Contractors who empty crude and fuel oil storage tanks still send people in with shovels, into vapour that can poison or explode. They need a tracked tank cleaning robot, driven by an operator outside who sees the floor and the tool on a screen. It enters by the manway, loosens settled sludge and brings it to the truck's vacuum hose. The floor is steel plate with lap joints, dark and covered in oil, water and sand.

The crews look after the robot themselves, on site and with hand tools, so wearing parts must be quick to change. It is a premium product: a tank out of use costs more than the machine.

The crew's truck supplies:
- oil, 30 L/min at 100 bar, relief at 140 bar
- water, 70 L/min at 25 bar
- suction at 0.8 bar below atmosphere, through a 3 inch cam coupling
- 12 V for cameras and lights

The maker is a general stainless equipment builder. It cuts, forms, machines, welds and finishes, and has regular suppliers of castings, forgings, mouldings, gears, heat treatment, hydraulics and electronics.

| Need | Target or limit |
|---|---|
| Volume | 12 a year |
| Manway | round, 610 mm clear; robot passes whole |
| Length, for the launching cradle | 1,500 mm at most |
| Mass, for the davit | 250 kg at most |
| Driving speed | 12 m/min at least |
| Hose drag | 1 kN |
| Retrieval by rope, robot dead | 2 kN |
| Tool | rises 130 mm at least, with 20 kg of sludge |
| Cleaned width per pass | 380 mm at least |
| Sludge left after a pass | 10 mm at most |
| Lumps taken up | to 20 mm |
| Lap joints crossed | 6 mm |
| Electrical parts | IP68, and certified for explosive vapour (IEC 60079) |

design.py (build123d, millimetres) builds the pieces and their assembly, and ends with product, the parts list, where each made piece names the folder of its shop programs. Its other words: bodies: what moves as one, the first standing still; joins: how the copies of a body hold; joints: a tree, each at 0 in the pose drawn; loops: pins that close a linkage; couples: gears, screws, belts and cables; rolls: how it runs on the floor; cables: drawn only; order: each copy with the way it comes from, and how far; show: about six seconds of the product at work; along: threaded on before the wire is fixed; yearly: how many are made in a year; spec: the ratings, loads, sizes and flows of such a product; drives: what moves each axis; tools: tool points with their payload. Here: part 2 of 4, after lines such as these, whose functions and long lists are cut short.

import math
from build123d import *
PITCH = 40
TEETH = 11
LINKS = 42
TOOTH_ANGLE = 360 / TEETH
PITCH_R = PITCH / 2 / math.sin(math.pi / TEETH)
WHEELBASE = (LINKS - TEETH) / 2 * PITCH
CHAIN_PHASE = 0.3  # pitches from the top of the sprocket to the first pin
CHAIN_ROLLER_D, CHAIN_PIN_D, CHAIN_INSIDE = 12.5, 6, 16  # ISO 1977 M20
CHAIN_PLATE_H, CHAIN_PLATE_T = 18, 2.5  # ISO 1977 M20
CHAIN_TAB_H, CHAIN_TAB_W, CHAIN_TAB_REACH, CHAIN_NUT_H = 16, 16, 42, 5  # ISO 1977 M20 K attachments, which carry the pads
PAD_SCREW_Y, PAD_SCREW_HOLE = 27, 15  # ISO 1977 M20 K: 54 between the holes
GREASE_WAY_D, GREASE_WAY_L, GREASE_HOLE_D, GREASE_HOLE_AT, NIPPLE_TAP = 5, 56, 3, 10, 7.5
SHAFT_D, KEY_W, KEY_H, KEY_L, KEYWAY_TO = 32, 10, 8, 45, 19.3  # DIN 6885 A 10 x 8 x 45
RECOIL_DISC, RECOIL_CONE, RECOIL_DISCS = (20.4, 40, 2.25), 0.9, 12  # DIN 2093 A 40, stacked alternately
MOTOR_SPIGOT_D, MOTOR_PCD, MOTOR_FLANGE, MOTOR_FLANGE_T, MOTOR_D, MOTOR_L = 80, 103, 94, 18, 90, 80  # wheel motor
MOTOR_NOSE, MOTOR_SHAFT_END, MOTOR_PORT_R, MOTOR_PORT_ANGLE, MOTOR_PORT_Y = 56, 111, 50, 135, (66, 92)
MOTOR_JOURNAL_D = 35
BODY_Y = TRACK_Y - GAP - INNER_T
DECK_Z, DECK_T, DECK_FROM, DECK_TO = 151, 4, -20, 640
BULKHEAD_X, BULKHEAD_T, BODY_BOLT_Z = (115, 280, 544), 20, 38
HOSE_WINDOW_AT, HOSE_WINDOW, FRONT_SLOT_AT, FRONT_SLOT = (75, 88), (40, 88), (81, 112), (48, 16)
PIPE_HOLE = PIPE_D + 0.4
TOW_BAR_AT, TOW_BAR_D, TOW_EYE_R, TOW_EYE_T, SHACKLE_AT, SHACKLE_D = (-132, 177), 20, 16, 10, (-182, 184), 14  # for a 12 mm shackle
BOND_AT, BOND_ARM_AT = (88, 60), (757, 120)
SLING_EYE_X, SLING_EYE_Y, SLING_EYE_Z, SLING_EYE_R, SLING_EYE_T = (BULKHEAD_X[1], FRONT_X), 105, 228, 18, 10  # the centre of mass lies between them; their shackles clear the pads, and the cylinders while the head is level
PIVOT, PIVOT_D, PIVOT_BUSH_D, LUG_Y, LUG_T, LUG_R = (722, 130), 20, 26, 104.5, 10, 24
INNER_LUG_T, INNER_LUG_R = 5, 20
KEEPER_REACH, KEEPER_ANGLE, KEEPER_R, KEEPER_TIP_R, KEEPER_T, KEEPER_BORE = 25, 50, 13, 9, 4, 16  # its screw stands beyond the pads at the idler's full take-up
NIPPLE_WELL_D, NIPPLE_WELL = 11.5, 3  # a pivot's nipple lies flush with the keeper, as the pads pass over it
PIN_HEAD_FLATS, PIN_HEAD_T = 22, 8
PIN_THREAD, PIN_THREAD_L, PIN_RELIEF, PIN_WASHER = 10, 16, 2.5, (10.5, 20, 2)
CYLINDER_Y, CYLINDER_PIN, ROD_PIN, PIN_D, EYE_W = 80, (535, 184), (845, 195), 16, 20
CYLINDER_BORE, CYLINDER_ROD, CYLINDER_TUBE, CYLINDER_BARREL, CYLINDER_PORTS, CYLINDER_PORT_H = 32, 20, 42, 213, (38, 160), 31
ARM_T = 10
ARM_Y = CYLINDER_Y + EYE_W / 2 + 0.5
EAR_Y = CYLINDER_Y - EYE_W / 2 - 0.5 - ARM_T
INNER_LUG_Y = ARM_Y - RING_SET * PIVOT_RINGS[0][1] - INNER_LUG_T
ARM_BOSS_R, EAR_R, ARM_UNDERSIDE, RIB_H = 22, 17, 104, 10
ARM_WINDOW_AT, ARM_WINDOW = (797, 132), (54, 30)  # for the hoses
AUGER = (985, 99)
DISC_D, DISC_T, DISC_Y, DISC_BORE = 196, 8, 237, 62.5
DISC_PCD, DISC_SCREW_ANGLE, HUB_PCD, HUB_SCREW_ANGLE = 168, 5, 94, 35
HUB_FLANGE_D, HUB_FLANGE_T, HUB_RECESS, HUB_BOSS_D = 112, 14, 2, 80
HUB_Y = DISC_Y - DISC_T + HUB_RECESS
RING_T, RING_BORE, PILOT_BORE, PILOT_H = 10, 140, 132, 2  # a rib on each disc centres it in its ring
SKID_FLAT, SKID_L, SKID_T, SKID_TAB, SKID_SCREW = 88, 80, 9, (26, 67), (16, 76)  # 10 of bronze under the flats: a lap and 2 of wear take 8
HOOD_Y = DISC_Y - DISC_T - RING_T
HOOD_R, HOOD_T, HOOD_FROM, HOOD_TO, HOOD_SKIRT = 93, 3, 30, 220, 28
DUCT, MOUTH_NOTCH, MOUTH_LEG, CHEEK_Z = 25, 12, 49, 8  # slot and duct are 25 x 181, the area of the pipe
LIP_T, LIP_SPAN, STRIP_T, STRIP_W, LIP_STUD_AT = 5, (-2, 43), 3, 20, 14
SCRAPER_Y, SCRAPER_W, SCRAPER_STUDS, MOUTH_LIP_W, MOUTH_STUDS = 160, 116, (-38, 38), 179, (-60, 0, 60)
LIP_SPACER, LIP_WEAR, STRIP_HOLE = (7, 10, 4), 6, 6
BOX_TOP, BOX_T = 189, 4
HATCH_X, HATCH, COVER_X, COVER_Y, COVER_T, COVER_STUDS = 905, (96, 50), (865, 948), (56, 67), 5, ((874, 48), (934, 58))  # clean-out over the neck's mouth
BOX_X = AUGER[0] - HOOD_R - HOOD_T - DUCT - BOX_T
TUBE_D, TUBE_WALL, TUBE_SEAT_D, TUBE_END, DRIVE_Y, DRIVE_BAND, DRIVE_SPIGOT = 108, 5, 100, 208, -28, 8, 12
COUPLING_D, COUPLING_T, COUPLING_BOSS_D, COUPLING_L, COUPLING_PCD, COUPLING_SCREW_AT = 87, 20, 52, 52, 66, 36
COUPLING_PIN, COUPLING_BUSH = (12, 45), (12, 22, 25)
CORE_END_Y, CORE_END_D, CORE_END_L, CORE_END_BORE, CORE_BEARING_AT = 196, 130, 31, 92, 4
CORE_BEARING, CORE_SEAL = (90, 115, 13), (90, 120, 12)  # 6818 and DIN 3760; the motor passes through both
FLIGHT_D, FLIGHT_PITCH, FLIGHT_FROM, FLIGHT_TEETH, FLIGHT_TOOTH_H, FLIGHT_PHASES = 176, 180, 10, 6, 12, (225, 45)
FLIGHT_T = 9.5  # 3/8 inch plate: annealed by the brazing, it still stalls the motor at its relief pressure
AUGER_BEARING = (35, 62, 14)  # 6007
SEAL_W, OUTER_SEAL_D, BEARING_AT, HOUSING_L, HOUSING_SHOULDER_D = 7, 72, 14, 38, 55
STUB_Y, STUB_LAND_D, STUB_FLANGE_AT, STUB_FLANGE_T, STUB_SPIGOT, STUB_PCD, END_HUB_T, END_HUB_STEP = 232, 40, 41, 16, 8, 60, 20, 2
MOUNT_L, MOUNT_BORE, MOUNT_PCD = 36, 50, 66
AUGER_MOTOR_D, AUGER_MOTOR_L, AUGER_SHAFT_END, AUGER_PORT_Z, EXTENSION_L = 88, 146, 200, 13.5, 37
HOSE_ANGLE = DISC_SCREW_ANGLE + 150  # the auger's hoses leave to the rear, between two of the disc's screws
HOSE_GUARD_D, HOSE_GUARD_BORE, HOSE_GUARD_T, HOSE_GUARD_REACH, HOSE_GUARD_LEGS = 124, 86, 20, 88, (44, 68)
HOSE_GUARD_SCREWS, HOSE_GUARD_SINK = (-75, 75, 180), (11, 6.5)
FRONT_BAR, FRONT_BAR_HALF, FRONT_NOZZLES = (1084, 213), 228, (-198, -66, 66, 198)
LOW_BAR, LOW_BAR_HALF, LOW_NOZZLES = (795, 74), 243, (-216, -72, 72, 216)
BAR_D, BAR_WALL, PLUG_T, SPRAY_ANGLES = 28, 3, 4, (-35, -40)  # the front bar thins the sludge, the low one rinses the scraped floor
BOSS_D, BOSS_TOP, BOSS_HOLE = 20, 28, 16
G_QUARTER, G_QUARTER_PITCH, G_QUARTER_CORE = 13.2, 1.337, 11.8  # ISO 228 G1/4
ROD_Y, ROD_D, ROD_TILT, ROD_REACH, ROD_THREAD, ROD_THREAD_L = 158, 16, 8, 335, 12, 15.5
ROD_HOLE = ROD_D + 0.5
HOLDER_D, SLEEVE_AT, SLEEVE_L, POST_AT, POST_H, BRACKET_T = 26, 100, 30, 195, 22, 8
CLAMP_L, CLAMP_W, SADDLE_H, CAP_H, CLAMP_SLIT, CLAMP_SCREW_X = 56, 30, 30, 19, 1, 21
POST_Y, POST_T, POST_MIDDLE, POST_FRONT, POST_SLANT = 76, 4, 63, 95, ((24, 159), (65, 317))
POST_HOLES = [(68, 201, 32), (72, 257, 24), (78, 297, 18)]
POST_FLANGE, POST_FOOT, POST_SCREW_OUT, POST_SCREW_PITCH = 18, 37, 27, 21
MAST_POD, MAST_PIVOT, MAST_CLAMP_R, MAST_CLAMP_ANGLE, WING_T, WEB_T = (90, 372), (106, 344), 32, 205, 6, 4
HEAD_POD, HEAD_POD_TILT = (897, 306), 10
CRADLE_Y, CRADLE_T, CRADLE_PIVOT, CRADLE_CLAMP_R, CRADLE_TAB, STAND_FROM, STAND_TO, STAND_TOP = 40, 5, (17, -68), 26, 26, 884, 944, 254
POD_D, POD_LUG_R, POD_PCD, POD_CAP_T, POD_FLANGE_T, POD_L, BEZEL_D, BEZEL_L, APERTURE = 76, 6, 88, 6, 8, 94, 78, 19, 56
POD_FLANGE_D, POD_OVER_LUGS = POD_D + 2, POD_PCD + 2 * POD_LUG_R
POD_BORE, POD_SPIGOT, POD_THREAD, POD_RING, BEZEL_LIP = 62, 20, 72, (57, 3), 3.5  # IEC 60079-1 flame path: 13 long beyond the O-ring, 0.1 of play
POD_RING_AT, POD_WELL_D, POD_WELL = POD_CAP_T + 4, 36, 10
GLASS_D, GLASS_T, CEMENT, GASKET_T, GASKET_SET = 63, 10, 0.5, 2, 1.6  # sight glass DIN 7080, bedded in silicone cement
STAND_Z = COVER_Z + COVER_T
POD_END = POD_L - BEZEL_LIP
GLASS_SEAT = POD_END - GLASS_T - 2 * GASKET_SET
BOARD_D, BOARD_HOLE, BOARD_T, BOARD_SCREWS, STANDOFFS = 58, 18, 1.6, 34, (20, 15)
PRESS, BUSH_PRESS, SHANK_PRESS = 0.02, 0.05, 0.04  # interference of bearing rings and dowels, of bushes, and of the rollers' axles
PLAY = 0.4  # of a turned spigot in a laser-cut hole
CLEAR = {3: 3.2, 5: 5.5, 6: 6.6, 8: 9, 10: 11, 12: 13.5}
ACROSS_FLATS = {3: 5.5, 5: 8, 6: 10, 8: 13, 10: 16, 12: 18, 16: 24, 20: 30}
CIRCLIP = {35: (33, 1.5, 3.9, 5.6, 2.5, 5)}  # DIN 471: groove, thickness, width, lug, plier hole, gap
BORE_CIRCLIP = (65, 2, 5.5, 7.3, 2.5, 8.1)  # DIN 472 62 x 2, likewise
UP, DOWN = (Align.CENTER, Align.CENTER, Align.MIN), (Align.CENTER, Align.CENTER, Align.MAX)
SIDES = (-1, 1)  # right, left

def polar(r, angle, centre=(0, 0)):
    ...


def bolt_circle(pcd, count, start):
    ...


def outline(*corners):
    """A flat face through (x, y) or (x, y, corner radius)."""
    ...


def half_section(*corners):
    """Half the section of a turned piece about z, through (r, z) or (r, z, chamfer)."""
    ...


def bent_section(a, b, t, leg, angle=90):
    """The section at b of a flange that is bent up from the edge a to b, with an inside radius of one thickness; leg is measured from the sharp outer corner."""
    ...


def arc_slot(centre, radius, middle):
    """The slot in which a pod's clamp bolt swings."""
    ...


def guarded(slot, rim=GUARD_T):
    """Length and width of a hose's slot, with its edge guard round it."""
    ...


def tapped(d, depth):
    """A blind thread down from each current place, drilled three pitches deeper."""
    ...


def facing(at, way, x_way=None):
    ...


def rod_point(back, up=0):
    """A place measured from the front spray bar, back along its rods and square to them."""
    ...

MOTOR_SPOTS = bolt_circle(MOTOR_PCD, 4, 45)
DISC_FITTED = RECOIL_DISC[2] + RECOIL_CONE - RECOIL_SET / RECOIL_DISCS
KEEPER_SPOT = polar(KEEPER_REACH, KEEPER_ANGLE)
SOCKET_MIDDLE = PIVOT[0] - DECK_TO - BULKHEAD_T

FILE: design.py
def make_pivot_lug():
    """The outer cheek of a lift arm's fork; its lobe takes the keeper's screw."""
    back, flank = -SOCKET_MIDDLE, KEEPER_ANGLE - math.degrees(math.acos((LUG_R - KEEPER_TIP_R) / KEEPER_REACH))
    with BuildPart() as lug:
        with BuildSketch():
            Circle(LUG_R)
            add(outline((back, -58), polar(LUG_R, -63), polar(LUG_R, flank), polar(KEEPER_TIP_R, flank, KEEPER_SPOT), polar(KEEPER_TIP_R, 95, KEEPER_SPOT), (back, DECK_Z - PIVOT[1])))
            Circle(PIVOT_D / 2, mode=Mode.SUBTRACT)
            with Locations(KEEPER_SPOT):
                Circle(KEEPER_TIP_R)
                Circle(3, mode=Mode.SUBTRACT)
        extrude(amount=LUG_T)
    return lug.part


def make_inner_lug():
    """The inner cheek of the fork. Its two legs straddle the hoses' slot in the front bulkhead."""
    back, top, slot = -SOCKET_MIDDLE, DECK_Z - PIVOT[1], FRONT_SLOT_AT[1] - PIVOT[1]
    low, high = [slot + side * (FRONT_SLOT[0] / 2 + 5) for side in SIDES]
    with BuildPart() as lug:
        with BuildSketch():
            Circle(INNER_LUG_R)
            add(outline((back, top), (back, high), (-26, high, 8), (-26, -32, 12), (-46, low, 12), (back, low), (back, low - 13), (-42, low - 13, 25), (-10, -38, 25), polar(INNER_LUG_R, -47), (0, INNER_LUG_R)))
            Circle(PIVOT_D / 2, mode=Mode.SUBTRACT)
        extrude(amount=INNER_LUG_T)
    return lug.part


def make_cylinder_lug():
    foot = DECK_Z - CYLINDER_PIN[1]
    with BuildPart() as lug:
        with BuildSketch():
            Circle(EAR_R)
            add(outline((-25, foot), (40, foot), (40, foot + 7), (EAR_R, foot + 9, 4), (EAR_R, 0), polar(EAR_R, 166)))
            Circle(PIN_D / 2, mode=Mode.SUBTRACT)
        extrude(amount=ARM_T)
    return lug.part


def make_sling_eye():
    """Stands on the deck over a bulkhead, and takes a 12 mm shackle."""
    with BuildPart() as eye:
        with BuildSketch():
            add(outline((-32, DECK_Z), (BULKHEAD_T / 2, DECK_Z), (SLING_EYE_R, SLING_EYE_Z), (-SLING_EYE_R, SLING_EYE_Z)))
            with Locations((0, SLING_EYE_Z)):
                Circle(SLING_EYE_R)
                Circle(SHACKLE_D / 2, mode=Mode.SUBTRACT)
        extrude(amount=SLING_EYE_T)
    return eye.part


PIVOT_PIN_L = LUG_Y + LUG_T - INNER_LUG_Y + 0.3
PIVOT_GREASE_AT = LUG_Y + LUG_T - ARM_Y - ARM_T / 2
CYLINDER_GRIP = ARM_Y + ARM_T - EAR_Y
PIN_SHOULDER = 0.2 - CYLINDER_GRIP


def make_pivot_pin(drilled=True):
    """z = 0 at the shoulder for its keeper, which is welded in the spigot's chamfer and dressed flush. The grease leaves it in the middle of the bush, on the side that bears no load."""
    r, spigot = PIVOT_D / 2 - 0.03, (KEEPER_BORE - PLAY) / 2
    with BuildPart() as pin:
        revolve(half_section((0, KEEPER_T), (spigot, KEEPER_T, 1), (spigot, 0), (r, 0), (r, -PIVOT_PIN_L, 0.8), (0, -PIVOT_PIN_L)), Axis.Z)
        if drilled:
            with Locations((0, 0, KEEPER_T)):
                Cylinder(NIPPLE_WELL_D / 2, NIPPLE_WELL, align=DOWN, mode=Mode.SUBTRACT)
                Cylinder(3, NIPPLE_WELL + NIPPLE_TAP, align=DOWN, mode=Mode.SUBTRACT)
                Cylinder(GREASE_WAY_D / 2, KEEPER_T + PIVOT_GREASE_AT + GREASE_HOLE_D, align=DOWN, mode=Mode.SUBTRACT)
            with Locations(facing((0, 0, -PIVOT_GREASE_AT), (-1, 0, 0))):
                Cylinder(GREASE_HOLE_D / 2, PIVOT_D, align=UP, mode=Mode.SUBTRACT)
    return pin.part


def make_pin_keeper():
    """Screwed to the lug, it keeps the pivot pin from turning and from working out."""
    flank = math.degrees(math.acos((KEEPER_R - KEEPER_TIP_R) / KEEPER_REACH))
    ends = [((0, 0), KEEPER_R, KEEPER_BORE), ((KEEPER_REACH, 0), KEEPER_TIP_R, CLEAR[6])]
    with BuildPart() as keeper:
        with BuildSketch():
            add(outline(*[polar(r, side * flank, centre) for side in SIDES for centre, r, d in ends[::side]]))
            for centre, r, d in ends:
                with Locations(centre):
                    Circle(r)
                    Circle(d / 2, mode=Mode.SUBTRACT)
        extrude(amount=KEEPER_T)
    return keeper.part


def make_cylinder_pin(flats=True):
    """A fitted bolt, whose head bears at z = 0. Its nut nips the fork by 0.2 before the washer meets the shoulder, so that only the cylinder's bush turns on it."""
    r, thread, relief, corner = PIN_D / 2 - 0.04, PIN_THREAD / 2, PIN_THREAD / 2 - 1.1, 0.58 * PIN_HEAD_FLATS
    start, end = PIN_SHOULDER - PIN_RELIEF, PIN_SHOULDER - PIN_THREAD_L
    with BuildPart() as pin:
        revolve(half_section((0, PIN_HEAD_T), (corner, PIN_HEAD_T, 2), (corner, 0), (r, 0), (r, PIN_SHOULDER, 0.5), (relief, PIN_SHOULDER), (relief, start), (thread, start), (thread, end, 1), (0, end)), Axis.Z)
        if flats:
            with BuildSketch():
                RegularPolygon(PIN_HEAD_FLATS / 2, 6, major_radius=False)
            extrude(amount=CYLINDER_GRIP + PIN_THREAD_L, both=True, mode=Mode.INTERSECT)
    return pin.part


# ================================================================ head
HOOD_OUT = HOOD_R + HOOD_T
DISC_SPOTS = bolt_circle(DISC_PCD, 6, DISC_SCREW_ANGLE)
HUB_SPOTS = bolt_circle(HUB_PCD, 4, HUB_SCREW_ANGLE)
STUB_SPOTS = bolt_circle(STUB_PCD, 4, 45)
MOUNT_SPOTS = bolt_circle(MOUNT_PCD, 6, 0)
MOTOR_DISC_SPOTS = bolt_circle(DISC_PCD, 6, HOSE_ANGLE - DISC_SCREW_ANGLE)
HOSE_GUARD_SPOTS = [polar((HOSE_GUARD_D + HOSE_GUARD_BORE) / 4, angle) for angle in HOSE_GUARD_SCREWS]
COUPLING_SPOTS = bolt_circle(COUPLING_PCD, 6, 30)
COVER_SPOTS = [(x, side * y) for side in SIDES for x, y in COVER_STUDS]
MOUTH_ANGLE = HOOD_TO - 180
MOUTH_SHIFT = (DUCT + BOX_T) / math.cos(math.radians(MOUTH_ANGLE))  # from the skirt back to the outside of the suction box's floor
BOX_KNEE = AUGER[1] - (AUGER[0] - BOX_X) * math.tan(math.radians(MOUTH_ANGLE / 2))
END_HUB_Y = STUB_Y - STUB_FLANGE_AT - STUB_FLANGE_T
SKIRT = Plane((*polar(HOOD_OUT, HOOD_TO), 0), x_dir=(*polar(1, HOOD_TO + 90), 0), z_dir=(*polar(1, HOOD_TO), 0))  # the outside of the hood's flat skirt


def make_hood():
    with BuildPart() as hood:
        with BuildSketch(Plane.XZ.rotated((0, 0, HOOD_FROM))):
            with Locations((HOOD_R + HOOD_T / 2, 0)):
                Rectangle(HOOD_T, 2 * HOOD_Y)
        revolve(axis=Axis.Z, revolution_arc=HOOD_TO - HOOD_FROM)
        with BuildSketch(SKIRT):
            Rectangle(HOOD_SKIRT, 2 * HOOD_Y, align=(Align.MIN, Align.CENTER))
            with Locations((HOOD_SKIRT, 0)):
                Rectangle(2 * MOUTH_NOTCH, 2 * ARM_Y, mode=Mode.SUBTRACT)  # the suction slot, from the floor to 25 above it
        extrude(amount=-HOOD_T)
    return hood.part


def lip(width, studs):
    """Slots let it be set down as it wears."""
    with BuildPart() as rubber:
        with BuildSketch():
            with Locations((sum(LIP_SPAN) / 2, 0)):
                RectangleRounded(LIP_SPAN[1] - LIP_SPAN[0], width, 2)
            with Locations(*[(LIP_STUD_AT - LIP_WEAR / 2, y) for y in studs]):
                SlotCenterToCenter(LIP_WEAR, LIP_SPACER[1] + 2 * PLAY, mode=Mode.SUBTRACT)
        extrude(amount=LIP_T)
    return rubber.part


def make_scraper_lip():  # on the skirt, to each side of the suction slot
    return lip(SCRAPER_W, SCRAPER_STUDS)


def make_mouth_lip():  # shuts the suction duct against the floor, behind the slot
    return lip(MOUTH_LIP_W, MOUTH_STUDS)


def lip_strip(width, studs):
    with BuildPart() as strip:
        with BuildSketch():
            with Locations((LIP_STUD_AT, 0)):
                RectangleRounded(STRIP_W, width, 2)
            with Locations(*[(LIP_STUD_AT, y) for y in studs]):
                Circle(STRIP_HOLE / 2, mode=Mode.SUBTRACT)
        extrude(amount=STRIP_T)
    return strip.part


def make_lip_strip():
    return lip_strip(SCRAPER_W, SCRAPER_STUDS)


def make_mouth_strip():
    return lip_strip(MOUTH_LIP_W, MOUTH_STUDS)


def make_lip_spacer():
    """The strip is drawn down on it, and squeezes the lip by a fifth."""
    bore, out, length = LIP_SPACER
    with BuildPart() as spacer:
        revolve(half_section((bore / 2, 0), (out / 2, 0), (out / 2, length), (bore / 2, length)), Axis.Z)
    return spacer.part


def make_end_ring():
    with BuildPart() as ring:
        with BuildSketch():
            Circle(DISC_D / 2)
            Circle(RING_BORE / 2, mode=Mode.SUBTRACT)
            with Locations((0, -SKID_FLAT)):
                Rectangle(DISC_D, DISC_D, align=(Align.CENTER, Align.MAX), mode=Mode.SUBTRACT)
            with Locations(*DISC_SPOTS):
                Circle(3, mode=Mode.SUBTRACT)
        extrude(amount=RING_T)
    return ring.part


def disc(bore, seat, holes, down):
    """It closes the hood and carries the auger. At the angle down it is cut back and tapped for its skid."""
    rim, pilot = DISC_D / 2, RING_BORE / 2 - 0.05
    with BuildPart() as part:
        revolve(half_section((bore / 2, HUB_RECESS), (seat / 2 + 0.05, HUB_RECESS), (seat / 2 + 0.05, 0), (PILOT_BORE / 2, 0), (PILOT_BORE / 2, -PILOT_H), (pilot, -PILOT_H, 0.5), (pilot, 0), (rim, 0), (rim, DISC_T), (bore / 2, DISC_T)), Axis.Z)
        for spots, d in holes:
            with Locations(*spots):
                Hole(d / 2)
        if holes:
            with Locations(*[polar(side * SKID_SCREW[0], down + 90, polar(SKID_SCREW[1], down)) for side in SIDES]):
                Hole(3)
            with Locations(Rot(0, 0, down) * Pos(SKID_FLAT, 0)):
                Box(DISC_D, DISC_D, 4 * DISC_T, align=(Align.MIN, Align.CENTER, Align.CENTER), mode=Mode.SUBTRACT)
    return part.part


def make_end_disc(drilled=True):
    return disc(DISC_BORE, HUB_FLANGE_D, [(DISC_SPOTS, CLEAR[6]), (HUB_SPOTS, CLEAR[8])] * drilled, 270)


def make_motor_disc(drilled=True):
    """The left one."""
    return disc(MOUNT_BORE, CORE_BEARING[0], [(MOTOR_DISC_SPOTS, CLEAR[6]), (MOUNT_SPOTS, CLEAR[8]), (HOSE_GUARD_SPOTS, 6)] * drilled, HOSE_ANGLE + 90)


def make_skid():
    """Carries the head on the floor. Its foot bears on the flats of ring and disc; its tab, from z = 0, is screwed to the disc's outside."""
    (half, top), (screw_x, screw_down) = SKID_TAB, SKID_SCREW
    with BuildPart() as skid:
        with BuildSketch(Plane.XY.offset(-DISC_T - RING_T)):
            Circle(DISC_D / 2)
            with Locations((0, -SKID_FLAT)):
                Rectangle(SKID_L, SKID_FLAT, align=(Align.CENTER, Align.MAX), mode=Mode.INTERSECT)
        extrude(amount=DISC_T + RING_T + SKID_T)
        extrude(outline((-half, -SKID_FLAT - 2), (half, -SKID_FLAT - 2), (half, -top, 6), (-half, -top, 6)), SKID_T)
        with Locations(*[(side * screw_x, -screw_down) for side in SIDES]):
            Hole(CLEAR[6] / 2)
    return skid.part


def make_hose_guard():
    """A horseshoe that stands higher than the banjos and hoses in it."""
    channel, across = HOSE_GUARD_LEGS
    with BuildPart() as guard:
        with BuildSketch() as face:
            Circle(HOSE_GUARD_D / 2)
            Rectangle(HOSE_GUARD_REACH, across, align=(Align.MIN, Align.CENTER))
            Circle(HOSE_GUARD_BORE / 2, mode=Mode.SUBTRACT)
            Rectangle(HOSE_GUARD_REACH, channel, align=(Align.MIN, Align.CENTER), mode=Mode.SUBTRACT)
            fillet(face.vertices().filter_by(lambda v: v.X > 0 and abs(v.Y) > 1), 4)
        extrude(amount=HOSE_GUARD_T)
        with Locations(*[(x, y, HOSE_GUARD_T) for x, y in HOSE_GUARD_SPOTS]):
            CounterBoreHole(CLEAR[6] / 2, HOSE_GUARD_SINK[0] / 2, HOSE_GUARD_SINK[1])
    return guard.part


def make_lift_arm():
    """Runs from the pivot to the cylinder's eye, shuts the side of the suction box and its duct, and goes on over the hood as a rib."""
    rib, skirt = HOOD_OUT + RIB_H, polar(HOOD_OUT, HOOD_TO, AUGER)
    toe = polar(HOOD_SKIRT, HOOD_TO + 90, skirt)
    cheek = [(BOX_X - 8, BOX_KNEE - 3, 10), (toe[0] - MOUTH_SHIFT - 4, CHEEK_Z, 6), (toe[0] - 4, CHEEK_Z, 3), toe, skirt]
    with BuildPart() as arm:
        with BuildSketch():
            add(outline(polar(ARM_BOSS_R, 266, PIVOT), (765, ARM_UNDERSIDE), (832, ARM_UNDERSIDE, 6), *cheek, AUGER,
                        polar(rib, 90, AUGER), (885, AUGER[1] + rib, 60), polar(EAR_R, 80, ROD_PIN), polar(EAR_R, 123, ROD_PIN), (745, PIVOT[1] + ARM_BOSS_R, 20), polar(ARM_BOSS_R, 90, PIVOT)))
            with Locations(PIVOT):
                Circle(ARM_BOSS_R)
            with Locations(ROD_PIN):
                Circle(EAR_R)
            with BuildLine():
                tail = CenterArc(AUGER, rib, HOOD_FROM + 2, 88 - HOOD_FROM)
                Polyline(tail @ 1, AUGER, tail @ 0)
            make_face()
            for centre, r in ((AUGER, HOOD_OUT), (PIVOT, PIVOT_BUSH_D / 2), (ROD_PIN, PIN_D / 2), (BOND_ARM_AT, 3)):
                with Locations(centre):
                    Circle(r, mode=Mode.SUBTRACT)
            with Locations(ARM_WINDOW_AT):
                SlotOverall(*guarded(ARM_WINDOW), mode=Mode.SUBTRACT)
        extrude(amount=ARM_T)
    return arm.part


def make_cylinder_ear():
    with BuildPart() as ear:
        with BuildSketch():
            add(outline((BOX_X, 130), (BOX_X, BOX_TOP), (895, BOX_TOP), (895, BOX_TOP + 6), polar(EAR_R, 72, ROD_PIN), polar(EAR_R, 205, ROD_PIN), (BOX_X - 8, 130)))
            with Locations(ROD_PIN):
                Circle(EAR_R)
                Circle(PIN_D / 2, mode=Mode.SUBTRACT)
        extrude(amount=ARM_T)
    return ear.part


def make_suction_box():
    """Its back wall lies flat, with x across and y up. The roof reaches forward to the hood; the floor slopes down behind the skirt, and leaves the duct between them."""
    top, bottom = BOX_TOP - 2 * BOX_T, BOX_KNEE + 2 * BOX_T * math.tan(math.radians(MOUTH_ANGLE / 2))
    roof = AUGER[0] - math.sqrt(HOOD_OUT ** 2 - (BOX_TOP - BOX_T - AUGER[1]) ** 2) - BOX_X
    with BuildPart() as box:
        with BuildSketch():
            add(outline((-ARM_Y, bottom), (ARM_Y, bottom), (ARM_Y, top), (-ARM_Y, top)))
            with Locations((0, PIVOT[1])):
                Circle(PIPE_HOLE / 2, mode=Mode.SUBTRACT)
        extrude(amount=BOX_T)
        extrude(bent_section((ARM_Y, top), (-ARM_Y, top), BOX_T, roof), 2 * ARM_Y)
        extrude(bent_section((-ARM_Y, bottom), (ARM_Y, bottom), BOX_T, MOUTH_LEG, MOUTH_ANGLE), 2 * ARM_Y)
        with BuildSketch(Plane((0, BOX_TOP, HATCH_X - BOX_X), x_dir=(1, 0, 0), z_dir=(0, -1, 0))):
            SlotOverall(*HATCH)
        extrude(amount=BOX_T, mode=Mode.SUBTRACT)
    return box.part


def cover_outline(hole):
    """Narrow between the cylinders' ears, and wider ahead of them."""
    (back, front), (narrow, wide) = COVER_X, COVER_Y
    half = [(back, narrow, 8), (HATCH_X, narrow, 10), (HATCH_X + 18, wide, 10), (front, wide, 8)]
    with BuildSketch() as face:
        add(outline(*half, *[(x, -y, r) for x, y, r in half[::-1]]))
        with Locations(*COVER_SPOTS):
            Circle(hole / 2, mode=Mode.SUBTRACT)
    return face.sketch


def make_box_cover():
    """Four nuts free it with the pod's stand; a hand then reaches the neck's mouth and the duct."""
    with BuildPart() as cover:
        extrude(cover_outline(7), COVER_T)
    return cover.part


def make_cover_gasket():
    with BuildPart() as gasket:
        with BuildSketch():
            add(cover_outline(8))
            with Locations((HATCH_X, 0)):
                SlotOverall(*HATCH, rotation=90, mode=Mode.SUBTRACT)
        extrude(amount=GASKET_T)
    return gasket.part


def make_mouth_bar():
    """Stands in the suction slot, with x down the hood's skirt and y across the duct. What is too wide for the pipe stays outside, in the auger's reach."""
    edge = HOOD_SKIRT - MOUTH_NOTCH
    with BuildPart() as bar:
        extrude(outline((0, 0), (edge, 0), (edge, DUCT, 12), (-12, DUCT)), BOX_T)
    return bar.part


def core_tube(end, seat):
    """z = 0 on the drive hub; seat is the depth of the bore at its outer end."""
    out, raw, bore = TUBE_D / 2, TUBE_D / 2 - TUBE_WALL, TUBE_SEAT_D / 2
    with BuildPart() as tube:
        revolve(half_section((bore, 0, 0.5), (out, 0, 1), (out, end, 0.5), (bore, end, 0.5), (bore, end - seat), (raw, end - seat), (raw, DRIVE_SPIGOT + 1), (bore, DRIVE_SPIGOT + 1)), Axis.Z)
    return tube.part


def make_motor_tube():
    return core_tube(CORE_END_Y - DRIVE_Y - DRIVE_BAND, DRIVE_SPIGOT + 1)


def make_bearing_tube():
    return core_tube(TUBE_END + DRIVE_Y - DRIVE_BAND, TUBE_END - END_HUB_Y + END_HUB_T)


def make_core_end(stock=0):
    """Holds the auger's left bearing and its seal; z = 0 on the end of the motor tube. stock is left in the seats until its half of the auger is welded and brazed."""
    bore, spigot, out, rib = CORE_END_BORE / 2, TUBE_SEAT_D / 2 - 0.05, CORE_END_D / 2, CORE_BEARING[1] / 2 - 3.5
    seat, seal, shoulder = (CORE_BEARING[1] - PRESS) / 2 - stock, CORE_SEAL[1] / 2 - stock, CORE_END_L - CORE_SEAL[2]
    with BuildPart() as end:
        revolve(half_section((bore, -DRIVE_SPIGOT), (spigot, -DRIVE_SPIGOT, 1), (spigot, 0), (out, 0, 1), (out, CORE_END_L, 1), (seal, CORE_END_L, 1), (seal, shoulder + stock), (seat, shoulder + stock, 0.5),
                             (seat, CORE_BEARING_AT + stock), (rib, CORE_BEARING_AT + stock), (rib, CORE_BEARING_AT - 1), (bore, CORE_BEARING_AT - 1, 1)), Axis.Z)
    return end.part


def make_drive_hub(drilled=True):
    """Its rubber bushes take the drive flange's pins, so that the motor's shaft carries torque only."""
    spigot, band, face = TUBE_SEAT_D / 2 - 0.05, TUBE_D / 2, DRIVE_BAND + DRIVE_SPIGOT
    with BuildPart() as hub:
        revolve(half_section((0, -face), (spigot, -face, 1), (spigot, -DRIVE_BAND), (band, -DRIVE_BAND, 1), (band, DRIVE_BAND, 1), (spigot, DRIVE_BAND), (spigot, face, 1), (0, face)), Axis.Z)
        if drilled:
            with Locations(*[(x, y, face) for x, y in COUPLING_SPOTS]):
                Hole(COUPLING_BUSH[1] / 2, COUPLING_BUSH[2])
    return hub.part


def make_drive_flange(cut=True):
    """z = 0 at the end of the motor's shaft; its boss seats on the shaft's shoulder."""
    bore, out, boss = SHAFT_D / 2, COUPLING_D / 2, COUPLING_BOSS_D / 2
    with BuildPart() as flange:
        revolve(half_section((bore, 0, 0.5), (out, 0, 1.5), (out, COUPLING_T, 1), (boss, COUPLING_T), (boss, COUPLING_L, 1), (bore, COUPLING_L, 0.5)), Axis.Z)
        if cut:
            Box(KEYWAY_TO, KEY_W, 3 * COUPLING_L, align=(Align.MIN, Align.CENTER, Align.CENTER), mode=Mode.SUBTRACT)
            with Locations(*COUPLING_SPOTS):
                Hole((COUPLING_PIN[0] - PRESS) / 2)
            with Locations(facing((0, 0, COUPLING_SCREW_AT), (-1, 0, 0))):
                Cylinder(4, COUPLING_BOSS_D, align=UP, mode=Mode.SUBTRACT)
    return flange.part


def make_end_hub(stock=0, drilled=True):
    """Its raised face keeps the cutter from the tube and the weld; stock is left on it and in the bore until the auger is welded and brazed."""
    out, bore, seat = TUBE_SEAT_D / 2 - 0.05, STUB_LAND_D / 2 - stock, HUB_BOSS_D / 2
    with BuildPart() as hub:
        revolve(half_section((bore, -stock, 0.5 + 2 * stock), (seat, -stock), (seat, END_HUB_STEP), (out, END_HUB_STEP, 1), (out, END_HUB_T, 0.5), (bore, END_HUB_T, 0.5 + stock)), Axis.Z)
        if drilled:
            with Locations(*STUB_SPOTS):
                Hole(4)
    return hub.part


def make_stub_shaft(stock=0, drilled=True):
    """z = 0 at its outer end; stock is left on the journal and the seal's land for grinding."""
    journal, land, spigot, flange = (AUGER_BEARING[0] + PRESS) / 2 + stock, STUB_LAND_D / 2 + stock, STUB_LAND_D / 2 - 0.025, HUB_BOSS_D / 2
    groove, t = CIRCLIP[AUGER_BEARING[0]][:2]
    ring = STUB_Y - HUB_Y + BEARING_AT
    shoulder, face = ring + AUGER_BEARING[2], STUB_FLANGE_AT + STUB_FLANGE_T
    with BuildPart() as stub:
        revolve(half_section((0, 0), (journal, 0, 1 + stock), (journal, ring - t - 0.1), (groove / 2, ring - t - 0.1), (groove / 2, ring), (journal, ring), (journal, shoulder), (land, shoulder, 1 + stock), (land, STUB_FLANGE_AT),
                             (flange, STUB_FLANGE_AT, 0.5), (flange, face, 0.5), (spigot, face), (spigot, face + STUB_SPIGOT, 1), (0, face + STUB_SPIGOT)), Axis.Z)
        if drilled:
            with Locations(*[facing((x, y, STUB_FLANGE_AT), (0, 0, -1)) for x, y in STUB_SPOTS]):
                Cylinder(CLEAR[8] / 2, STUB_FLANGE_T, align=DOWN, mode=Mode.SUBTRACT)
                Cylinder(7, 8.5, align=DOWN, mode=Mode.SUBTRACT)
    return stub.part


def make_bearing_housing(drilled=True):
    seat, flange, boss, rib = AUGER_BEARING[1] / 2, HUB_FLANGE_D / 2, HUB_BOSS_D / 2, HOUSING_SHOULDER_D / 2
    groove, shoulder, seal = seat + 1.5, BEARING_AT + AUGER_BEARING[2], OUTER_SEAL_D / 2  # DIN 472 62 x 2
    with BuildPart() as housing:
        revolve(half_section((seal, 0, 0.5), (flange, 0, 0.5), (flange, HUB_FLANGE_T, 0.5), (boss, HUB_FLANGE_T), (boss, HOUSING_L, 1), (seat, HOUSING_L, 0.5), (seat, HOUSING_L - SEAL_W), (rib, HOUSING_L - SEAL_W),
                             (rib, shoulder), (seat, shoulder), (seat, BEARING_AT), (groove, BEARING_AT), (groove, BEARING_AT - 2.15), (seat, BEARING_AT - 2.15), (seat, SEAL_W + 0.5, 0.5), (seal, SEAL_W + 0.5)), Axis.Z)
        if drilled:
            with Locations(*HUB_SPOTS):
                Hole(4)
    return housing.part


def make_motor_mount(stock=0, drilled=True):
    """Clamped between the motor disc and the motor. The core's seal runs on it, and the core's bearing floats on it; stock is left for grinding."""
    bore, land = MOUNT_BORE / 2 - stock, (CORE_BEARING[0] - PRESS) / 2 + stock
    with BuildPart() as mount:
        revolve(half_section((bore, 0, 0.5 + stock), (land, 0, 0.5 + stock), (land, MOUNT_L, 1.5 + stock), (bore, MOUNT_L, 0.5 + stock)), Axis.Z)
        if drilled:
            with Locations(*MOUNT_SPOTS):
                Hole(CLEAR[8] / 2)
    return mount.part


def helicoid(inner, outer, low, high, start, end):
    """What lies between two right-hand screw faces of the flights' pitch, from one angle to another."""
    rise = FLIGHT_PITCH / 360
    with BuildPart() as screw:
        with BuildLine():
            Helix(FLIGHT_PITCH, (end - start) * rise, (inner + outer) / 2)
        with BuildSketch(Plane.XZ):
            with Locations(((inner + outer) / 2, (low + high) / 2)):
                Rectangle(outer - inner, high - low)
        sweep(is_frenet=True)
    return screw.part.moved(Location((0, 0, start * rise), (0, 0, start)))

FLIGHT_AXIAL_T = FLIGHT_T * math.hypot(1, FLIGHT_PITCH / (math.pi * (FLIGHT_D + TUBE_D) / 2))


def flight_teeth():
    """Radius and angle of the corners along the rim of half a turn."""
    step, tip, root = 180 / FLIGHT_TEETH, FLIGHT_D / 2, FLIGHT_D / 2 - FLIGHT_TOOTH_H
    return [(r, (k + f) * step) for k in range(FLIGHT_TEETH) for r, f in ((root, 0.12), (tip, 0.62), (tip, 0.8), (root, 0.95))]


def flight_outline():
    """Half a turn with its teeth, seen along the axis."""
    root, seam = FLIGHT_D / 2 - FLIGHT_TOOTH_H, 0.1
    with BuildSketch() as face:
        add(outline((root, seam), *[polar(r, angle) for r, angle in flight_teeth()], (-root, seam)))
        Circle(TUBE_D / 2 + 0.1, mode=Mode.SUBTRACT)
    return face.sketch


def make_right_hand_flight():
    with BuildPart() as flight:
        add(helicoid(TUBE_D / 2 - 3, FLIGHT_D / 2 + 3, -FLIGHT_AXIAL_T / 2, FLIGHT_AXIAL_T / 2, -3, 183))
        extrude(flight_outline(), FLIGHT_PITCH, both=True, mode=Mode.INTERSECT)
    return flight.part


def make_left_hand_flight():
    with BuildPart() as flight:
        add(mirror(make_right_hand_flight(), Plane.XY, mode=Mode.PRIVATE))
    return flight.part


# ================================================================ spray bars
def spray_tube(half, nozzles):
    """The nozzles point along +x; the water comes in opposite one of them."""
    with BuildPart() as tube:
        Cylinder(BAR_D / 2, 2 * (half - PLUG_T))
        Cylinder(BAR_D / 2 - BAR_WALL, 2 * half, mode=Mode.SUBTRACT)
        with Locations(*[facing((0, 0, z), (way, 0, 0)) for z, way in nozzles]):
            Cylinder(BOSS_HOLE / 2, BAR_D, align=UP, mode=Mode.SUBTRACT)
    return tube.part


FRONT_PORTS = [(y, 1) for y in FRONT_NOZZLES] + [(FRONT_NOZZLES[0], -1)]
LOW_PORTS = [(y, 1) for y in LOW_NOZZLES] + [(LOW_NOZZLES[2], -1)]


def make_front_spray_tube():
    return spray_tube(FRONT_BAR_HALF, FRONT_PORTS)


def make_low_spray_tube():
    return spray_tube(LOW_BAR_HALF, LOW_PORTS)


def make_bar_plug():
    spigot = BAR_D / 2 - BAR_WALL - 0.2
    with BuildPart() as plug:
        revolve(half_section((0, -4), (spigot, -4, 0.5), (spigot, 0), (BAR_D / 2, 0), (BAR_D / 2, PLUG_T, 0.5), (0, PLUG_T)), Axis.Z)
    return plug.part


def make_nozzle_boss():
    """z = 0 on the spray tube's axis; tapped G1/4."""
    spigot, foot, floor = BOSS_HOLE / 2 - 0.1, 8, BOSS_TOP - 12
    with BuildPart() as boss:
        revolve(half_section((G_QUARTER_CORE / 2, foot), (spigot, foot, 0.5), (spigot, BAR_D / 2), (BOSS_D / 2, BAR_D / 2), (BOSS_D / 2, BOSS_TOP, 0.5), (G_QUARTER / 2, BOSS_TOP), (G_QUARTER / 2, floor), (G_QUARTER_CORE / 2, floor)), Axis.Z)
    return boss.part


def clamp_half(height):
    with BuildSketch() as face:
        add(outline((-CLAMP_L / 2, CLAMP_SLIT / 2), (CLAMP_L / 2, CLAMP_SLIT / 2), (CLAMP_L / 2, height, 2), (-CLAMP_L / 2, height, 2)))
        Circle(BAR_D / 2, mode=Mode.SUBTRACT)
    return face.sketch


def saddle(for_rod):
    with BuildPart() as block:
        extrude(clamp_half(SADDLE_H), CLAMP_W / 2, both=True)
        with Locations(*[facing((side * CLAMP_SCREW_X, CLAMP_SLIT / 2, 0), (0, -1, 0)) for side in SIDES]):
            tapped(6, 14)
        if for_rod:
            with Locations(facing((0, SADDLE_H, 0), (0, 1, 0))):
                Cylinder(ROD_THREAD / 2, SADDLE_H, align=DOWN, mode=Mode.SUBTRACT)
    return block.part


def make_rod_saddle():
    return saddle(True)


def make_arm_saddle():
    return saddle(False)


def make_clamp_cap():
    with BuildPart() as cap:
        extrude(clamp_half(CAP_H), CLAMP_W / 2, both=True)
        with Locations(*[facing((side * CLAMP_SCREW_X, CAP_H, 0), (0, 1, 0)) for side in SIDES]):
            Hole(CLEAR[6] / 2)
    return cap.part


def make_spray_rod():
    """z = 0 at the shoulder that seats on the saddle."""
    r, thread, relief, length = ROD_D / 2, ROD_THREAD / 2, ROD_THREAD / 2 - 1.3, ROD_REACH - SADDLE_H
    with BuildPart() as rod:
        revolve(half_section((0, -ROD_THREAD_L), (thread, -ROD_THREAD_L, 1.2), (thread, -3.5), (relief, -3.5), (relief, 0), (r, 0), (r, length, 1), (0, length)), Axis.Z)
    return rod.part


def make_rod_sleeve():
    bore, out, half = ROD_HOLE / 2, HOLDER_D / 2, SLEEVE_L / 2
    with BuildPart() as sleeve:
        revolve(half_section((bore, -half, 0.5), (out, -half, 1), (out, half, 1), (bore, half, 0.5)), Axis.Z)
    return sleeve.part


def make_rod_post(drilled=True):
    """The rod slides through it along x; a screw from above holds the spray bar's reach."""
    r = HOLDER_D / 2
    with BuildPart() as post:
        revolve(half_section((0, -r), (r, -r, 0.5), (r, POST_H, 1), (0, POST_H)), Axis.Z)
        if drilled:
            Cylinder(ROD_HOLE / 2, 2 * HOLDER_D, rotation=(0, 90, 0), mode=Mode.SUBTRACT)
            Cylinder(4, POST_H, align=UP, mode=Mode.SUBTRACT)
    return post.part


def make_rod_bracket():
    under = -HOLDER_D / 2
    with BuildPart() as bracket:
        with BuildSketch():
            add(outline(rod_point(SLEEVE_AT - 18, under), rod_point(POST_AT + 16, under), polar(HOOD_OUT + 8, 152, AUGER), polar(HOOD_R, 152, AUGER), AUGER, polar(HOOD_R, 76, AUGER)))
            with Locations(AUGER):
                Circle(HOOD_OUT, mode=Mode.SUBTRACT)
            with Locations(polar(HOOD_OUT + 24, 126, AUGER)):
                Circle(13, mode=Mode.SUBTRACT)
        extrude(amount=BRACKET_T)
    return bracket.part


# ================================================================ mast and pods
MAST_CLAMP = polar(MAST_CLAMP_R, MAST_CLAMP_ANGLE, MAST_PIVOT)
HEAD_PIVOT = polar(CRADLE_PIVOT[1], 90 - HEAD_POD_TILT, polar(CRADLE_PIVOT[0], -HEAD_POD_TILT, HEAD_POD))
HEAD_CLAMP = polar(CRADLE_CLAMP_R, -HEAD_POD_TILT, HEAD_PIVOT)
POD_SPOTS = bolt_circle(POD_PCD, 4, 45)
BOARD_SPOTS = [(a * BOARD_SCREWS / 2, b * BOARD_SCREWS / 2) for a in SIDES for b in SIDES]
STAND_Y = CRADLE_Y + WEB_T
CRADLE_HOLES = [CRADLE_T + CRADLE_PIVOT[0] + reach for reach in (0, CRADLE_CLAMP_R)]


def mast_post(head, bolts):
    """A tapered post with a stiffening flange and a foot, both bent outward."""
    low, high = POST_SLANT
    along = [(low[0] + (high[0] - low[0]) * f, low[1] + (high[1] - low[1]) * f) for f in (0.95, 0.08)]
    with BuildPart() as post:
        with BuildSketch():
            add(outline(low, (POST_FRONT, low[1]), *head, high))
            for x, z, d in POST_HOLES + [(*bolt, CLEAR[8]) for bolt in bolts]:
                with Locations((x, z)):
                    Circle(d / 2, mode=Mode.SUBTRACT)
        extrude(amount=POST_T)
        extrude(bent_section(*along, POST_T, POST_FLANGE), math.dist(*along))
        extrude(bent_section(low, (POST_FRONT, low[1]), POST_T, POST_FOOT), POST_FRONT - low[0])
        fillet(post.edges().group_by(Axis.Z)[-1].filter_by(Axis.Y), 5)
        with Locations(*[facing((POST_MIDDLE + k * POST_SCREW_PITCH, DECK_Z, POST_SCREW_OUT), (0, 1, 0)) for k in (-1, 0, 1)]):
            Cylinder(CLEAR[6] / 2, POST_T, align=UP, mode=Mode.SUBTRACT)
    return post.part


def make_right_mast_post():
    """Its head rises to a point behind the pivot."""
    return mast_post([(POST_FRONT, 315, 10), (122, 337, 10), (115, 361, 10), (90, 354, 4), (59, 387, 4), (50, 372, 4), (60, 328, 8)], [MAST_PIVOT, MAST_CLAMP])


def make_left_mast_post():
    """It stands turned about, with its slanted edge to the front."""
    return mast_post([(POST_FRONT, 345, 10), (10, 361, 10), (4, 335, 10), (42, 317, 10)], [(2 * POST_MIDDLE - x, z) for x, z in (MAST_PIVOT, MAST_CLAMP)])


def make_cradle_wing():
    with BuildPart() as wing:
        with BuildSketch():
            add(outline((51, 372, 4), (59, 386, 4), (115, 388, 4), (124, 371, 4), (118, 327, 6), (92, 305, 6), (64, 317, 6)))
            with Locations(MAST_PIVOT):
                Circle(CLEAR[8] / 2, mode=Mode.SUBTRACT)
            add(arc_slot(MAST_PIVOT, MAST_CLAMP_R, MAST_CLAMP_ANGLE), mode=Mode.SUBTRACT)
        extrude(amount=WING_T)
    return wing.part


def pod_flange():
    """Round, with a lug for each of the four screws."""
    with BuildSketch() as face:
        Circle(POD_FLANGE_D / 2)
        with PolarLocations(0, 2, 45, 180):
            SlotCenterToCenter(POD_PCD, 2 * POD_LUG_R)
        fillet(face.vertices().filter_by(lambda v: abs(math.hypot(v.X, v.Y) - POD_FLANGE_D / 2) < 0.01 and min(abs(v.X), abs(v.Y)) > POD_LUG_R), 4.5)
    return face.sketch


def pod_seat(arm):
    """The back to which a pod is screwed, with the arm that holds it."""
    with BuildSketch() as face:
        add(pod_flange())
        add(arm)
        Circle(14, mode=Mode.SUBTRACT)
        with Locations(*POD_SPOTS):
            Circle(CLEAR[5] / 2, mode=Mode.SUBTRACT)
    return face.sketch


def make_cradle_web():
    half = POST_Y - WING_T
    with BuildPart() as web:
        extrude(pod_seat(outline((-half, -12), (half, -12), (half, 12), (-half, 12))), WEB_T)
    return web.part


def make_head_cradle():
    half, middle = CRADLE_Y - 2 * CRADLE_T, CRADLE_PIVOT[1]
    low, high = middle - CRADLE_TAB / 2, middle + CRADLE_TAB / 2
    with BuildPart() as cradle:
        extrude(pod_seat(outline((-half, low), (half, low), (half, 0), (-half, 0))), CRADLE_T)
        for a, b in (((half, low), (half, high)), ((-half, high), (-half, low))):
            extrude(bent_section(a, b, CRADLE_T, CRADLE_HOLES[1] + CRADLE_TAB / 2), CRADLE_TAB)
        fillet(cradle.edges().group_by(Axis.Z)[-1].filter_by(Axis.X), 10)
        with Locations(*[facing((0, middle, z), (1, 0, 0)) for z in CRADLE_HOLES]):
            Hole(CLEAR[8] / 2)
    return cradle.part


def make_pod_stand():
    half = STAND_Y - 2 * WEB_T
    with BuildPart() as stand:
        extrude(outline((STAND_FROM, -half), (STAND_TO, -half), (STAND_TO, half), (STAND_FROM, half)), WEB_T)
        for a, b in (((STAND_FROM, -half), (STAND_TO, -half)), ((STAND_TO, half), (STAND_FROM, half))):
            extrude(bent_section(a, b, WEB_T, STAND_TOP - STAND_Z), STAND_TO - STAND_FROM)
        fillet(stand.edges().group_by(Axis.Z)[-1].filter_by(Axis.Y), 10)
        with BuildSketch(Plane.XZ.shift_origin((0, 0, -STAND_Z))):
            with Locations(HEAD_PIVOT):
                Circle(CLEAR[8] / 2)
            add(arc_slot(HEAD_PIVOT, CRADLE_CLAMP_R, -HEAD_POD_TILT))
        extrude(amount=STAND_Y, both=True, mode=Mode.SUBTRACT)
    return stand.part


def make_pod_body(milled=True):
    """z = 0 at the back of the pod; the bezel screws on to M72 x 1.5."""
    flange, out, thread, bore, lip, seat = POD_OVER_LUGS / 2 + 1, POD_D / 2, POD_THREAD / 2, POD_BORE / 2, APERTURE / 2, GLASS_D / 2 + CEMENT
    back, neck = POD_CAP_T + POD_FLANGE_T, POD_L - BEZEL_L - 0.5
    with BuildPart() as body:
        revolve(half_section((bore, POD_CAP_T, 1), (flange, POD_CAP_T), (flange, back), (out, back), (out, neck), (thread - 1.2, neck), (thread - 1.2, neck + 4), (thread, neck + 4), (thread, POD_END, 1),
                             (seat, POD_END), (seat, GLASS_SEAT), (lip, GLASS_SEAT), (lip, GLASS_SEAT - 4), (bore, GLASS_SEAT - 4)), Axis.Z)
        if milled:
            extrude(pod_flange(), POD_L, mode=Mode.INTERSECT)
            with Locations(*POD_SPOTS):
                Hole(2.5)
    return body.part


def make_pod_cap(milled=True):
    flange, spigot, groove, face = POD_OVER_LUGS / 2 + 1, POD_BORE / 2 - 0.05, POD_BORE / 2 - 0.8 * POD_RING[1], POD_CAP_T + POD_SPIGOT
    low, high, well = POD_RING_AT - 2, POD_RING_AT + 2, POD_WELL_D / 2
    with BuildPart() as cap:
        revolve(half_section((8, 0), (flange, 0), (flange, POD_CAP_T), (spigot, POD_CAP_T), (spigot, low), (groove, low), (groove, high), (spigot, high), (spigot, face, 1),
                             (well, face, 1), (well, face - POD_WELL), (8, face - POD_WELL)), Axis.Z)
        if milled:
            extrude(pod_flange(), POD_L, mode=Mode.INTERSECT)
            with Locations(*POD_SPOTS):
                Hole(CLEAR[5] / 2)
            with Locations(*[(x, y, face) for x, y in BOARD_SPOTS]):
                tapped(3, 7.5)
    return cap.part


def make_pod_bezel():
    out, thread, back = BEZEL_D / 2, POD_THREAD / 2, POD_L - BEZEL_L
    with BuildPart() as bezel:
        revolve(half_section((thread, back), (out, back, 0.5), (out, POD_L, 1.5), (APERTURE / 2, POD_L, 1.5), (APERTURE / 2, POD_END), (thread + 0.3, POD_END), (thread + 0.3, POD_END - 4), (thread, POD_END - 4)), Axis.Z)
    return bezel.part


def make_window_gasket():
    with BuildPart() as gasket:
        with BuildSketch():
            Circle(GLASS_D / 2 + CEMENT - PLAY)
            Circle(APERTURE / 2 + 0.25, mode=Mode.SUBTRACT)
        extrude(amount=GASKET_T)
    return gasket.part


def make_lamp_board():
    with BuildPart() as board:
        with BuildSketch():
            Circle(BOARD_D / 2)
            Circle(BOARD_HOLE / 2, mode=Mode.SUBTRACT)
            with Locations(*BOARD_SPOTS):
                Circle(CLEAR[3] / 2, mode=Mode.SUBTRACT)
        extrude(amount=BOARD_T)
    return board.part


# ================================================================ bought parts
def hexagon(flats, z, height):
    """A hexagon with turned corners."""
    with BuildPart() as head:
        revolve(half_section((0, z), (0.58 * flats, z, 0.07 * flats), (0.58 * flats, z + height, 0.07 * flats), (0, z + height)), Axis.Z)
        with BuildSketch(Plane.XY.offset(z)):
            RegularPolygon(flats / 2, 6, major_radius=False)
        extrude(amount=height, mode=Mode.INTERSECT)
    return head.part


def hex_bolt(d, length):
    with BuildPart() as bolt:
        add(hexagon(ACROSS_FLATS[d], 0, {8: 5.3, 10: 6.4, 12: 7.5}[d]))
        Cylinder(d / 2, length, align=DOWN)
    return bolt.part


def socket_screw(d, length, head="cap"):
    cap = {5: 4.25, 6: 5, 8: 6.5, 10: 8}.get(d)
    rim = {"cap": [(d / 2, 0), (cap, 0), (cap, d, 0.1 * d), (0, d)],
           "none": [(d / 2, 0), (0, 0)],
           "button": [(d / 2, 0), (0.9 * d, 0), (0.9 * d, 0.1 * d), (0.7 * d, 0.38 * d), (0.42 * d, 0.55 * d), (0, 0.55 * d)],
           "countersunk": [(d / 2, -0.62 * d), (1.12 * d, 0), (0, 0)]}[head]
    with BuildPart() as screw:
        revolve(half_section((0, -length), (d / 2, -length, 0.1 * d), *rim), Axis.Z)
        with BuildSketch(Plane.XY.offset(rim[-1][1])):
            RegularPolygon((0.4 if head == "cap" else 0.32) * d, 6, major_radius=False)
        extrude(amount=-0.4 * d, mode=Mode.SUBTRACT)
    return screw.part


def nut(d, height, flats=None):
    with BuildPart() as part:
        add(hexagon(flats or ACROSS_FLATS[d], 0, height))
        Hole(d / 2)
    return part.part


def lock_nut(d):
    """ISO 7040."""
    steel, height, flats = *{5: (4.7, 6.2), 6: (5.2, 7), 8: (6.8, 9.2), 10: (8.4, 11.4)}[d], ACROSS_FLATS[d]
    with BuildPart() as part:
        add(hexagon(flats, 0, steel))
        revolve(half_section((0, steel), (0.47 * flats, steel), (0.4 * flats, height), (0, height)), Axis.Z)
        Hole(d / 2)
    return part.part


def weld_stud(d):
    """ISO 13918 PT, 16 long."""
    flange = d / 2 + 0.75
    with BuildPart() as stud:
        revolve(half_section((0, 0), (flange, 0), (flange, 1, 0.25), (d / 2, 1), (d / 2, 16, 0.5), (0, 16)), Axis.Z)
    return stud.part


def disc_spring():
    """DIN 2093, as fitted; its rim is on the side of -z."""
    (bore, outside, t), half = RECOIL_DISC, DISC_FITTED / 2
    with BuildPart() as spring:
        revolve(half_section((outside / 2, -half), (outside / 2, t - half), (bore / 2 + 0.5, half), (bore / 2, half), (bore / 2, half - t), (outside / 2 - 0.5, -half)), Axis.Z)
    return spring.part


def ring(bore, outside, width):
    with BuildPart() as part:
        Cylinder(outside / 2, width, align=UP)
        if bore:
            Hole(bore / 2)
    return part.part


def dowel(d, length):
    with BuildPart() as pin:
        revolve(half_section((0, 0), (d / 2, 0, 0.1 * d), (d / 2, length, 0.1 * d), (0, length)), Axis.Z)
    return pin.part


def grease_nipple():
    """DIN 3405 A M6, for a needle nozzle."""
    with BuildPart() as nipple:
        add(hexagon(7, 0, 3))
        Cylinder(3, 5.5, align=DOWN)
        revolve(half_section((0, 1.5), (1, 1.5), (2.5, 3), (0, 3)), Axis.Z, mode=Mode.SUBTRACT)
    return nipple.part


def bearing_rings(bore, outside, width):
    middle = bore + 0.35 * (outside - bore)
    return ring(bore, middle, width), ring(middle + 0.1, outside, width)


def floating_bearing(bore, outside, width):
    """Its inner ring slides on the shaft and is held by the balls alone, which are drawn as a ring"""
    inner, outer = bearing_rings(bore, outside, width)
    race, ball = (bore + 0.35 * (outside - bore)) / 2, 0.12 * (outside - bore)
    with BuildPart() as inside:
        add(inner)
        with Locations((0, 0, width / 2)):
            Torus(race, ball)
    with BuildPart() as round_it:
        add(outer)
        with Locations((0, 0, width / 2)):
            Torus(race, ball + 0.05, mode=Mode.SUBTRACT)
    return inside.part, round_it.part


def shaft_seal(shaft, outside, width):
    """DIN 3760 AS. The open side faces +z: it is turned to the sludge, whose pressure closes the lip, and the room behind it is packed with grease."""
    r, h = shaft / 2, (outside - shaft) / 2
    case = [(0.93, 0), (1, 0.1), (1, 0.9), (0.93, 1), (0.76, 1), (0.72, 0.95), (0.72, 0.28)]
    lips = [(0.3, 0.28), (0.36, 0.8), (0.3, 0.95), (0.23, 0.95), (0, 0.72), (0.2, 0.24), (0, 0.1), (0, 0.04), (0.22, 0)]
    with BuildPart() as seal:
        revolve(half_section(*[(r + a * h, b * width) for a, b in case], *[(r + a * width, b * width) for a, b in lips]), Axis.Z)
    return seal.part


def o_ring(bore, cord):
    with BuildPart() as part:
        Torus((bore + cord) / 2, cord / 2)
    return part.part


def shaft_circlip(d):
    groove, t, width, lug, hole, gap = CIRCLIP[d]
    inner, across = groove / 2, gap / 2 + hole
    with BuildPart() as clip:
        with BuildSketch() as flat:
            with Locations((0, 0.2 * width)):
                Circle(inner + 0.8 * width)
            with Locations((-across, -0.6 * inner), (across, -0.6 * inner)):
                Rectangle(2 * hole, inner + lug, align=(Align.CENTER, Align.MAX))
            Circle(inner + lug, mode=Mode.INTERSECT)
            Circle(inner, mode=Mode.SUBTRACT)
            Rectangle(gap, inner + 2 * lug, align=(Align.CENTER, Align.MAX), mode=Mode.SUBTRACT)
            fillet(flat.vertices(), 0.15 * width)
            with Locations(*[(side * across, -math.sqrt((inner + lug - hole) ** 2 - across ** 2)) for side in SIDES]):
                Circle(hole / 2, mode=Mode.SUBTRACT)
        extrude(amount=t)
    return clip.part


def bore_circlip():
    groove, t, width, lug, hole, gap = BORE_CIRCLIP
    outer, across = groove / 2, gap / 2 + hole
    reach = outer - lug + hole
    turn = math.asin(across / reach)
    with BuildPart() as clip:
        with BuildSketch() as flat:
            Circle(outer + width)
            with Locations((0, -0.2 * width)):
                Circle(outer - 0.8 * width, mode=Mode.SUBTRACT)
            with Locations(Rot(0, 0, math.degrees(turn)) * Pos(-gap / 4, -outer)):
                Rectangle(2 * hole + gap / 2, 2 * lug)
            mirror(about=Plane.YZ)
            Circle(outer, mode=Mode.INTERSECT)
            Rectangle(gap, groove, align=(Align.CENTER, Align.MAX), mode=Mode.SUBTRACT)
            fillet(flat.vertices(), 0.2 * width)
            with Locations(*[(side * across, -reach * math.cos(turn)) for side in SIDES]):
                Circle(hole / 2, mode=Mode.SUBTRACT)
        extrude(amount=t)
    return clip.part


def chain_links():
    """The middle of each link, with x along the chain and y outward; the pins step on by one pitch from the top of the sprocket."""
    run, wrap, pins = WHEELBASE / PITCH, TEETH / 2, []
    for k in range(LINKS):
        s = k + CHAIN_PHASE
        if s < run:
            pins.append((s * PITCH, PITCH_R))
        elif s < run + wrap:
            pins.append(polar(PITCH_R, 90 - (s - run) * TOOTH_ANGLE, (WHEELBASE, 0)))
        elif s < 2 * run + wrap:
            pins.append((WHEELBASE - (s - run - wrap) * PITCH, -PITCH_R))
        else:
            pins.append(polar(PITCH_R, -90 - (s - 2 * run - wrap) * TOOTH_ANGLE))
    return [Location(((a[0] + b[0]) / 2, (a[1] + b[1]) / 2, 0), (0, 0, math.degrees(math.atan2(b[1] - a[1], b[0] - a[0])))) for a, b in zip(pins, pins[1:] + pins[:1])]


def chain_link(inner):
    """Two plates with their bent tabs and captive nuts, on rollers or on pins."""
    inside = CHAIN_INSIDE / 2 + (0 if inner else CHAIN_PLATE_T + 0.3)
    with BuildPart() as link:
        with BuildSketch(Plane.XY.offset(inside)):
            SlotCenterToCenter(PITCH, CHAIN_PLATE_H)
            Rectangle(CHAIN_TAB_W, CHAIN_TAB_H, align=(Align.CENTER, Align.MIN))
        extrude(amount=CHAIN_PLATE_T)
        with Locations((0, CHAIN_TAB_H, inside)):
            Box(CHAIN_TAB_W, CHAIN_PLATE_T, CHAIN_TAB_REACH - inside, align=(Align.CENTER, Align.MAX, Align.MIN))
        with Locations(facing((0, CHAIN_TAB_H, PAD_SCREW_Y), (0, 1, 0), (1, 0, 0))):
            Box(10, 10, CHAIN_PLATE_T + CHAIN_NUT_H, align=DOWN)
            Hole(3)
        mirror(about=Plane.XY)
        with Locations((-PITCH / 2, 0), (PITCH / 2, 0)):
            Cylinder(*((CHAIN_ROLLER_D / 2, CHAIN_INSIDE) if inner else (CHAIN_PIN_D / 2, 2 * (inside + CHAIN_PLATE_T + 2))))
            if inner:
                Hole(CHAIN_PIN_D / 2 + 0.05)
    return link.part.solid()


def track_chain():
    inner, outer = chain_link(True), chain_link(False)
    links = [(outer if k % 2 else inner).moved(place) for k, place in enumerate(chain_links())]
    return Part(links[0].fuse(*links[1:]).wrapped)


def motor_shaft(rotor, shoulder, end):
    """The gear set's rotor, the journal and the keyed shaft, tapped M8."""
    with BuildPart() as shaft:
        revolve(half_section((0, rotor), (30, rotor), (30, rotor + 20), (MOTOR_JOURNAL_D / 2, rotor + 20), (MOTOR_JOURNAL_D / 2, shoulder), (SHAFT_D / 2 - 0.01, shoulder), (SHAFT_D / 2 - 0.01, end, 1), (0, end)), Axis.Z)
        with BuildSketch(Plane.YZ.offset(KEYWAY_TO - 0.3 - KEY_H)):
            with Locations((0, end - 4 - KEY_L / 2)):
                SlotOverall(KEY_L, KEY_W, rotation=90)
        extrude(amount=KEY_H, mode=Mode.SUBTRACT)
        with Locations((0, 0, end)):
            tapped(8, 18)
    return shaft.part


def motor_room(rotor, end):
    bore = MOTOR_JOURNAL_D / 2 + 0.05
    return half_section((0, rotor - 0.2), (30.1, rotor - 0.2), (30.1, rotor + 20.2), (bore, rotor + 20.2), (bore, end), (0, end))


def parallel_key():
    with BuildPart() as key:
        with BuildSketch(Plane.YZ.offset(KEYWAY_TO - 0.3 - KEY_H)):
            with Locations((0, -4 - KEY_L / 2)):
                SlotOverall(KEY_L, KEY_W, rotation=90)
        extrude(amount=KEY_H)
    return key.part


WHEEL_PORTS = [facing((*polar(MOTOR_PORT_R, MOTOR_PORT_ANGLE), y - BODY_Y), (*polar(1, MOTOR_PORT_ANGLE), 0), (0, 0, 1)) for y in MOTOR_PORT_Y]
AUGER_PORTS = [facing((0, side * AUGER_PORT_Z, -3), (0, 0, -1), (1, 0, 0)) for side in SIDES]
CYLINDER_PORT_PLACES = [Pos(x, 0, CYLINDER_PORT_H) for x in CYLINDER_PORTS]


def wheel_motor():
    """z = 0 on its mounting face."""
    spigot = MOTOR_SPIGOT_D / 2 - 0.02
    with BuildPart() as case:
        revolve(half_section((0, -MOTOR_L), (MOTOR_D / 2, -MOTOR_L, 3), (MOTOR_D / 2, -1), (spigot, -1), (spigot, 24, 1), (31, 24), (31, MOTOR_NOSE, 2), (0, MOTOR_NOSE)), Axis.Z)
        with BuildSketch():
            RectangleRounded(MOTOR_FLANGE, MOTOR_FLANGE, 12)
            with Locations(*MOTOR_SPOTS):
                Circle(5, mode=Mode.SUBTRACT)
        extrude(amount=-MOTOR_FLANGE_T)
        with Locations(*WHEEL_PORTS):
            Cylinder(12, 12, align=DOWN)
            Cylinder(G_QUARTER / 2, 12, align=DOWN, mode=Mode.SUBTRACT)
        revolve(motor_room(-60, MOTOR_NOSE), Axis.Z, mode=Mode.SUBTRACT)
    return case.part
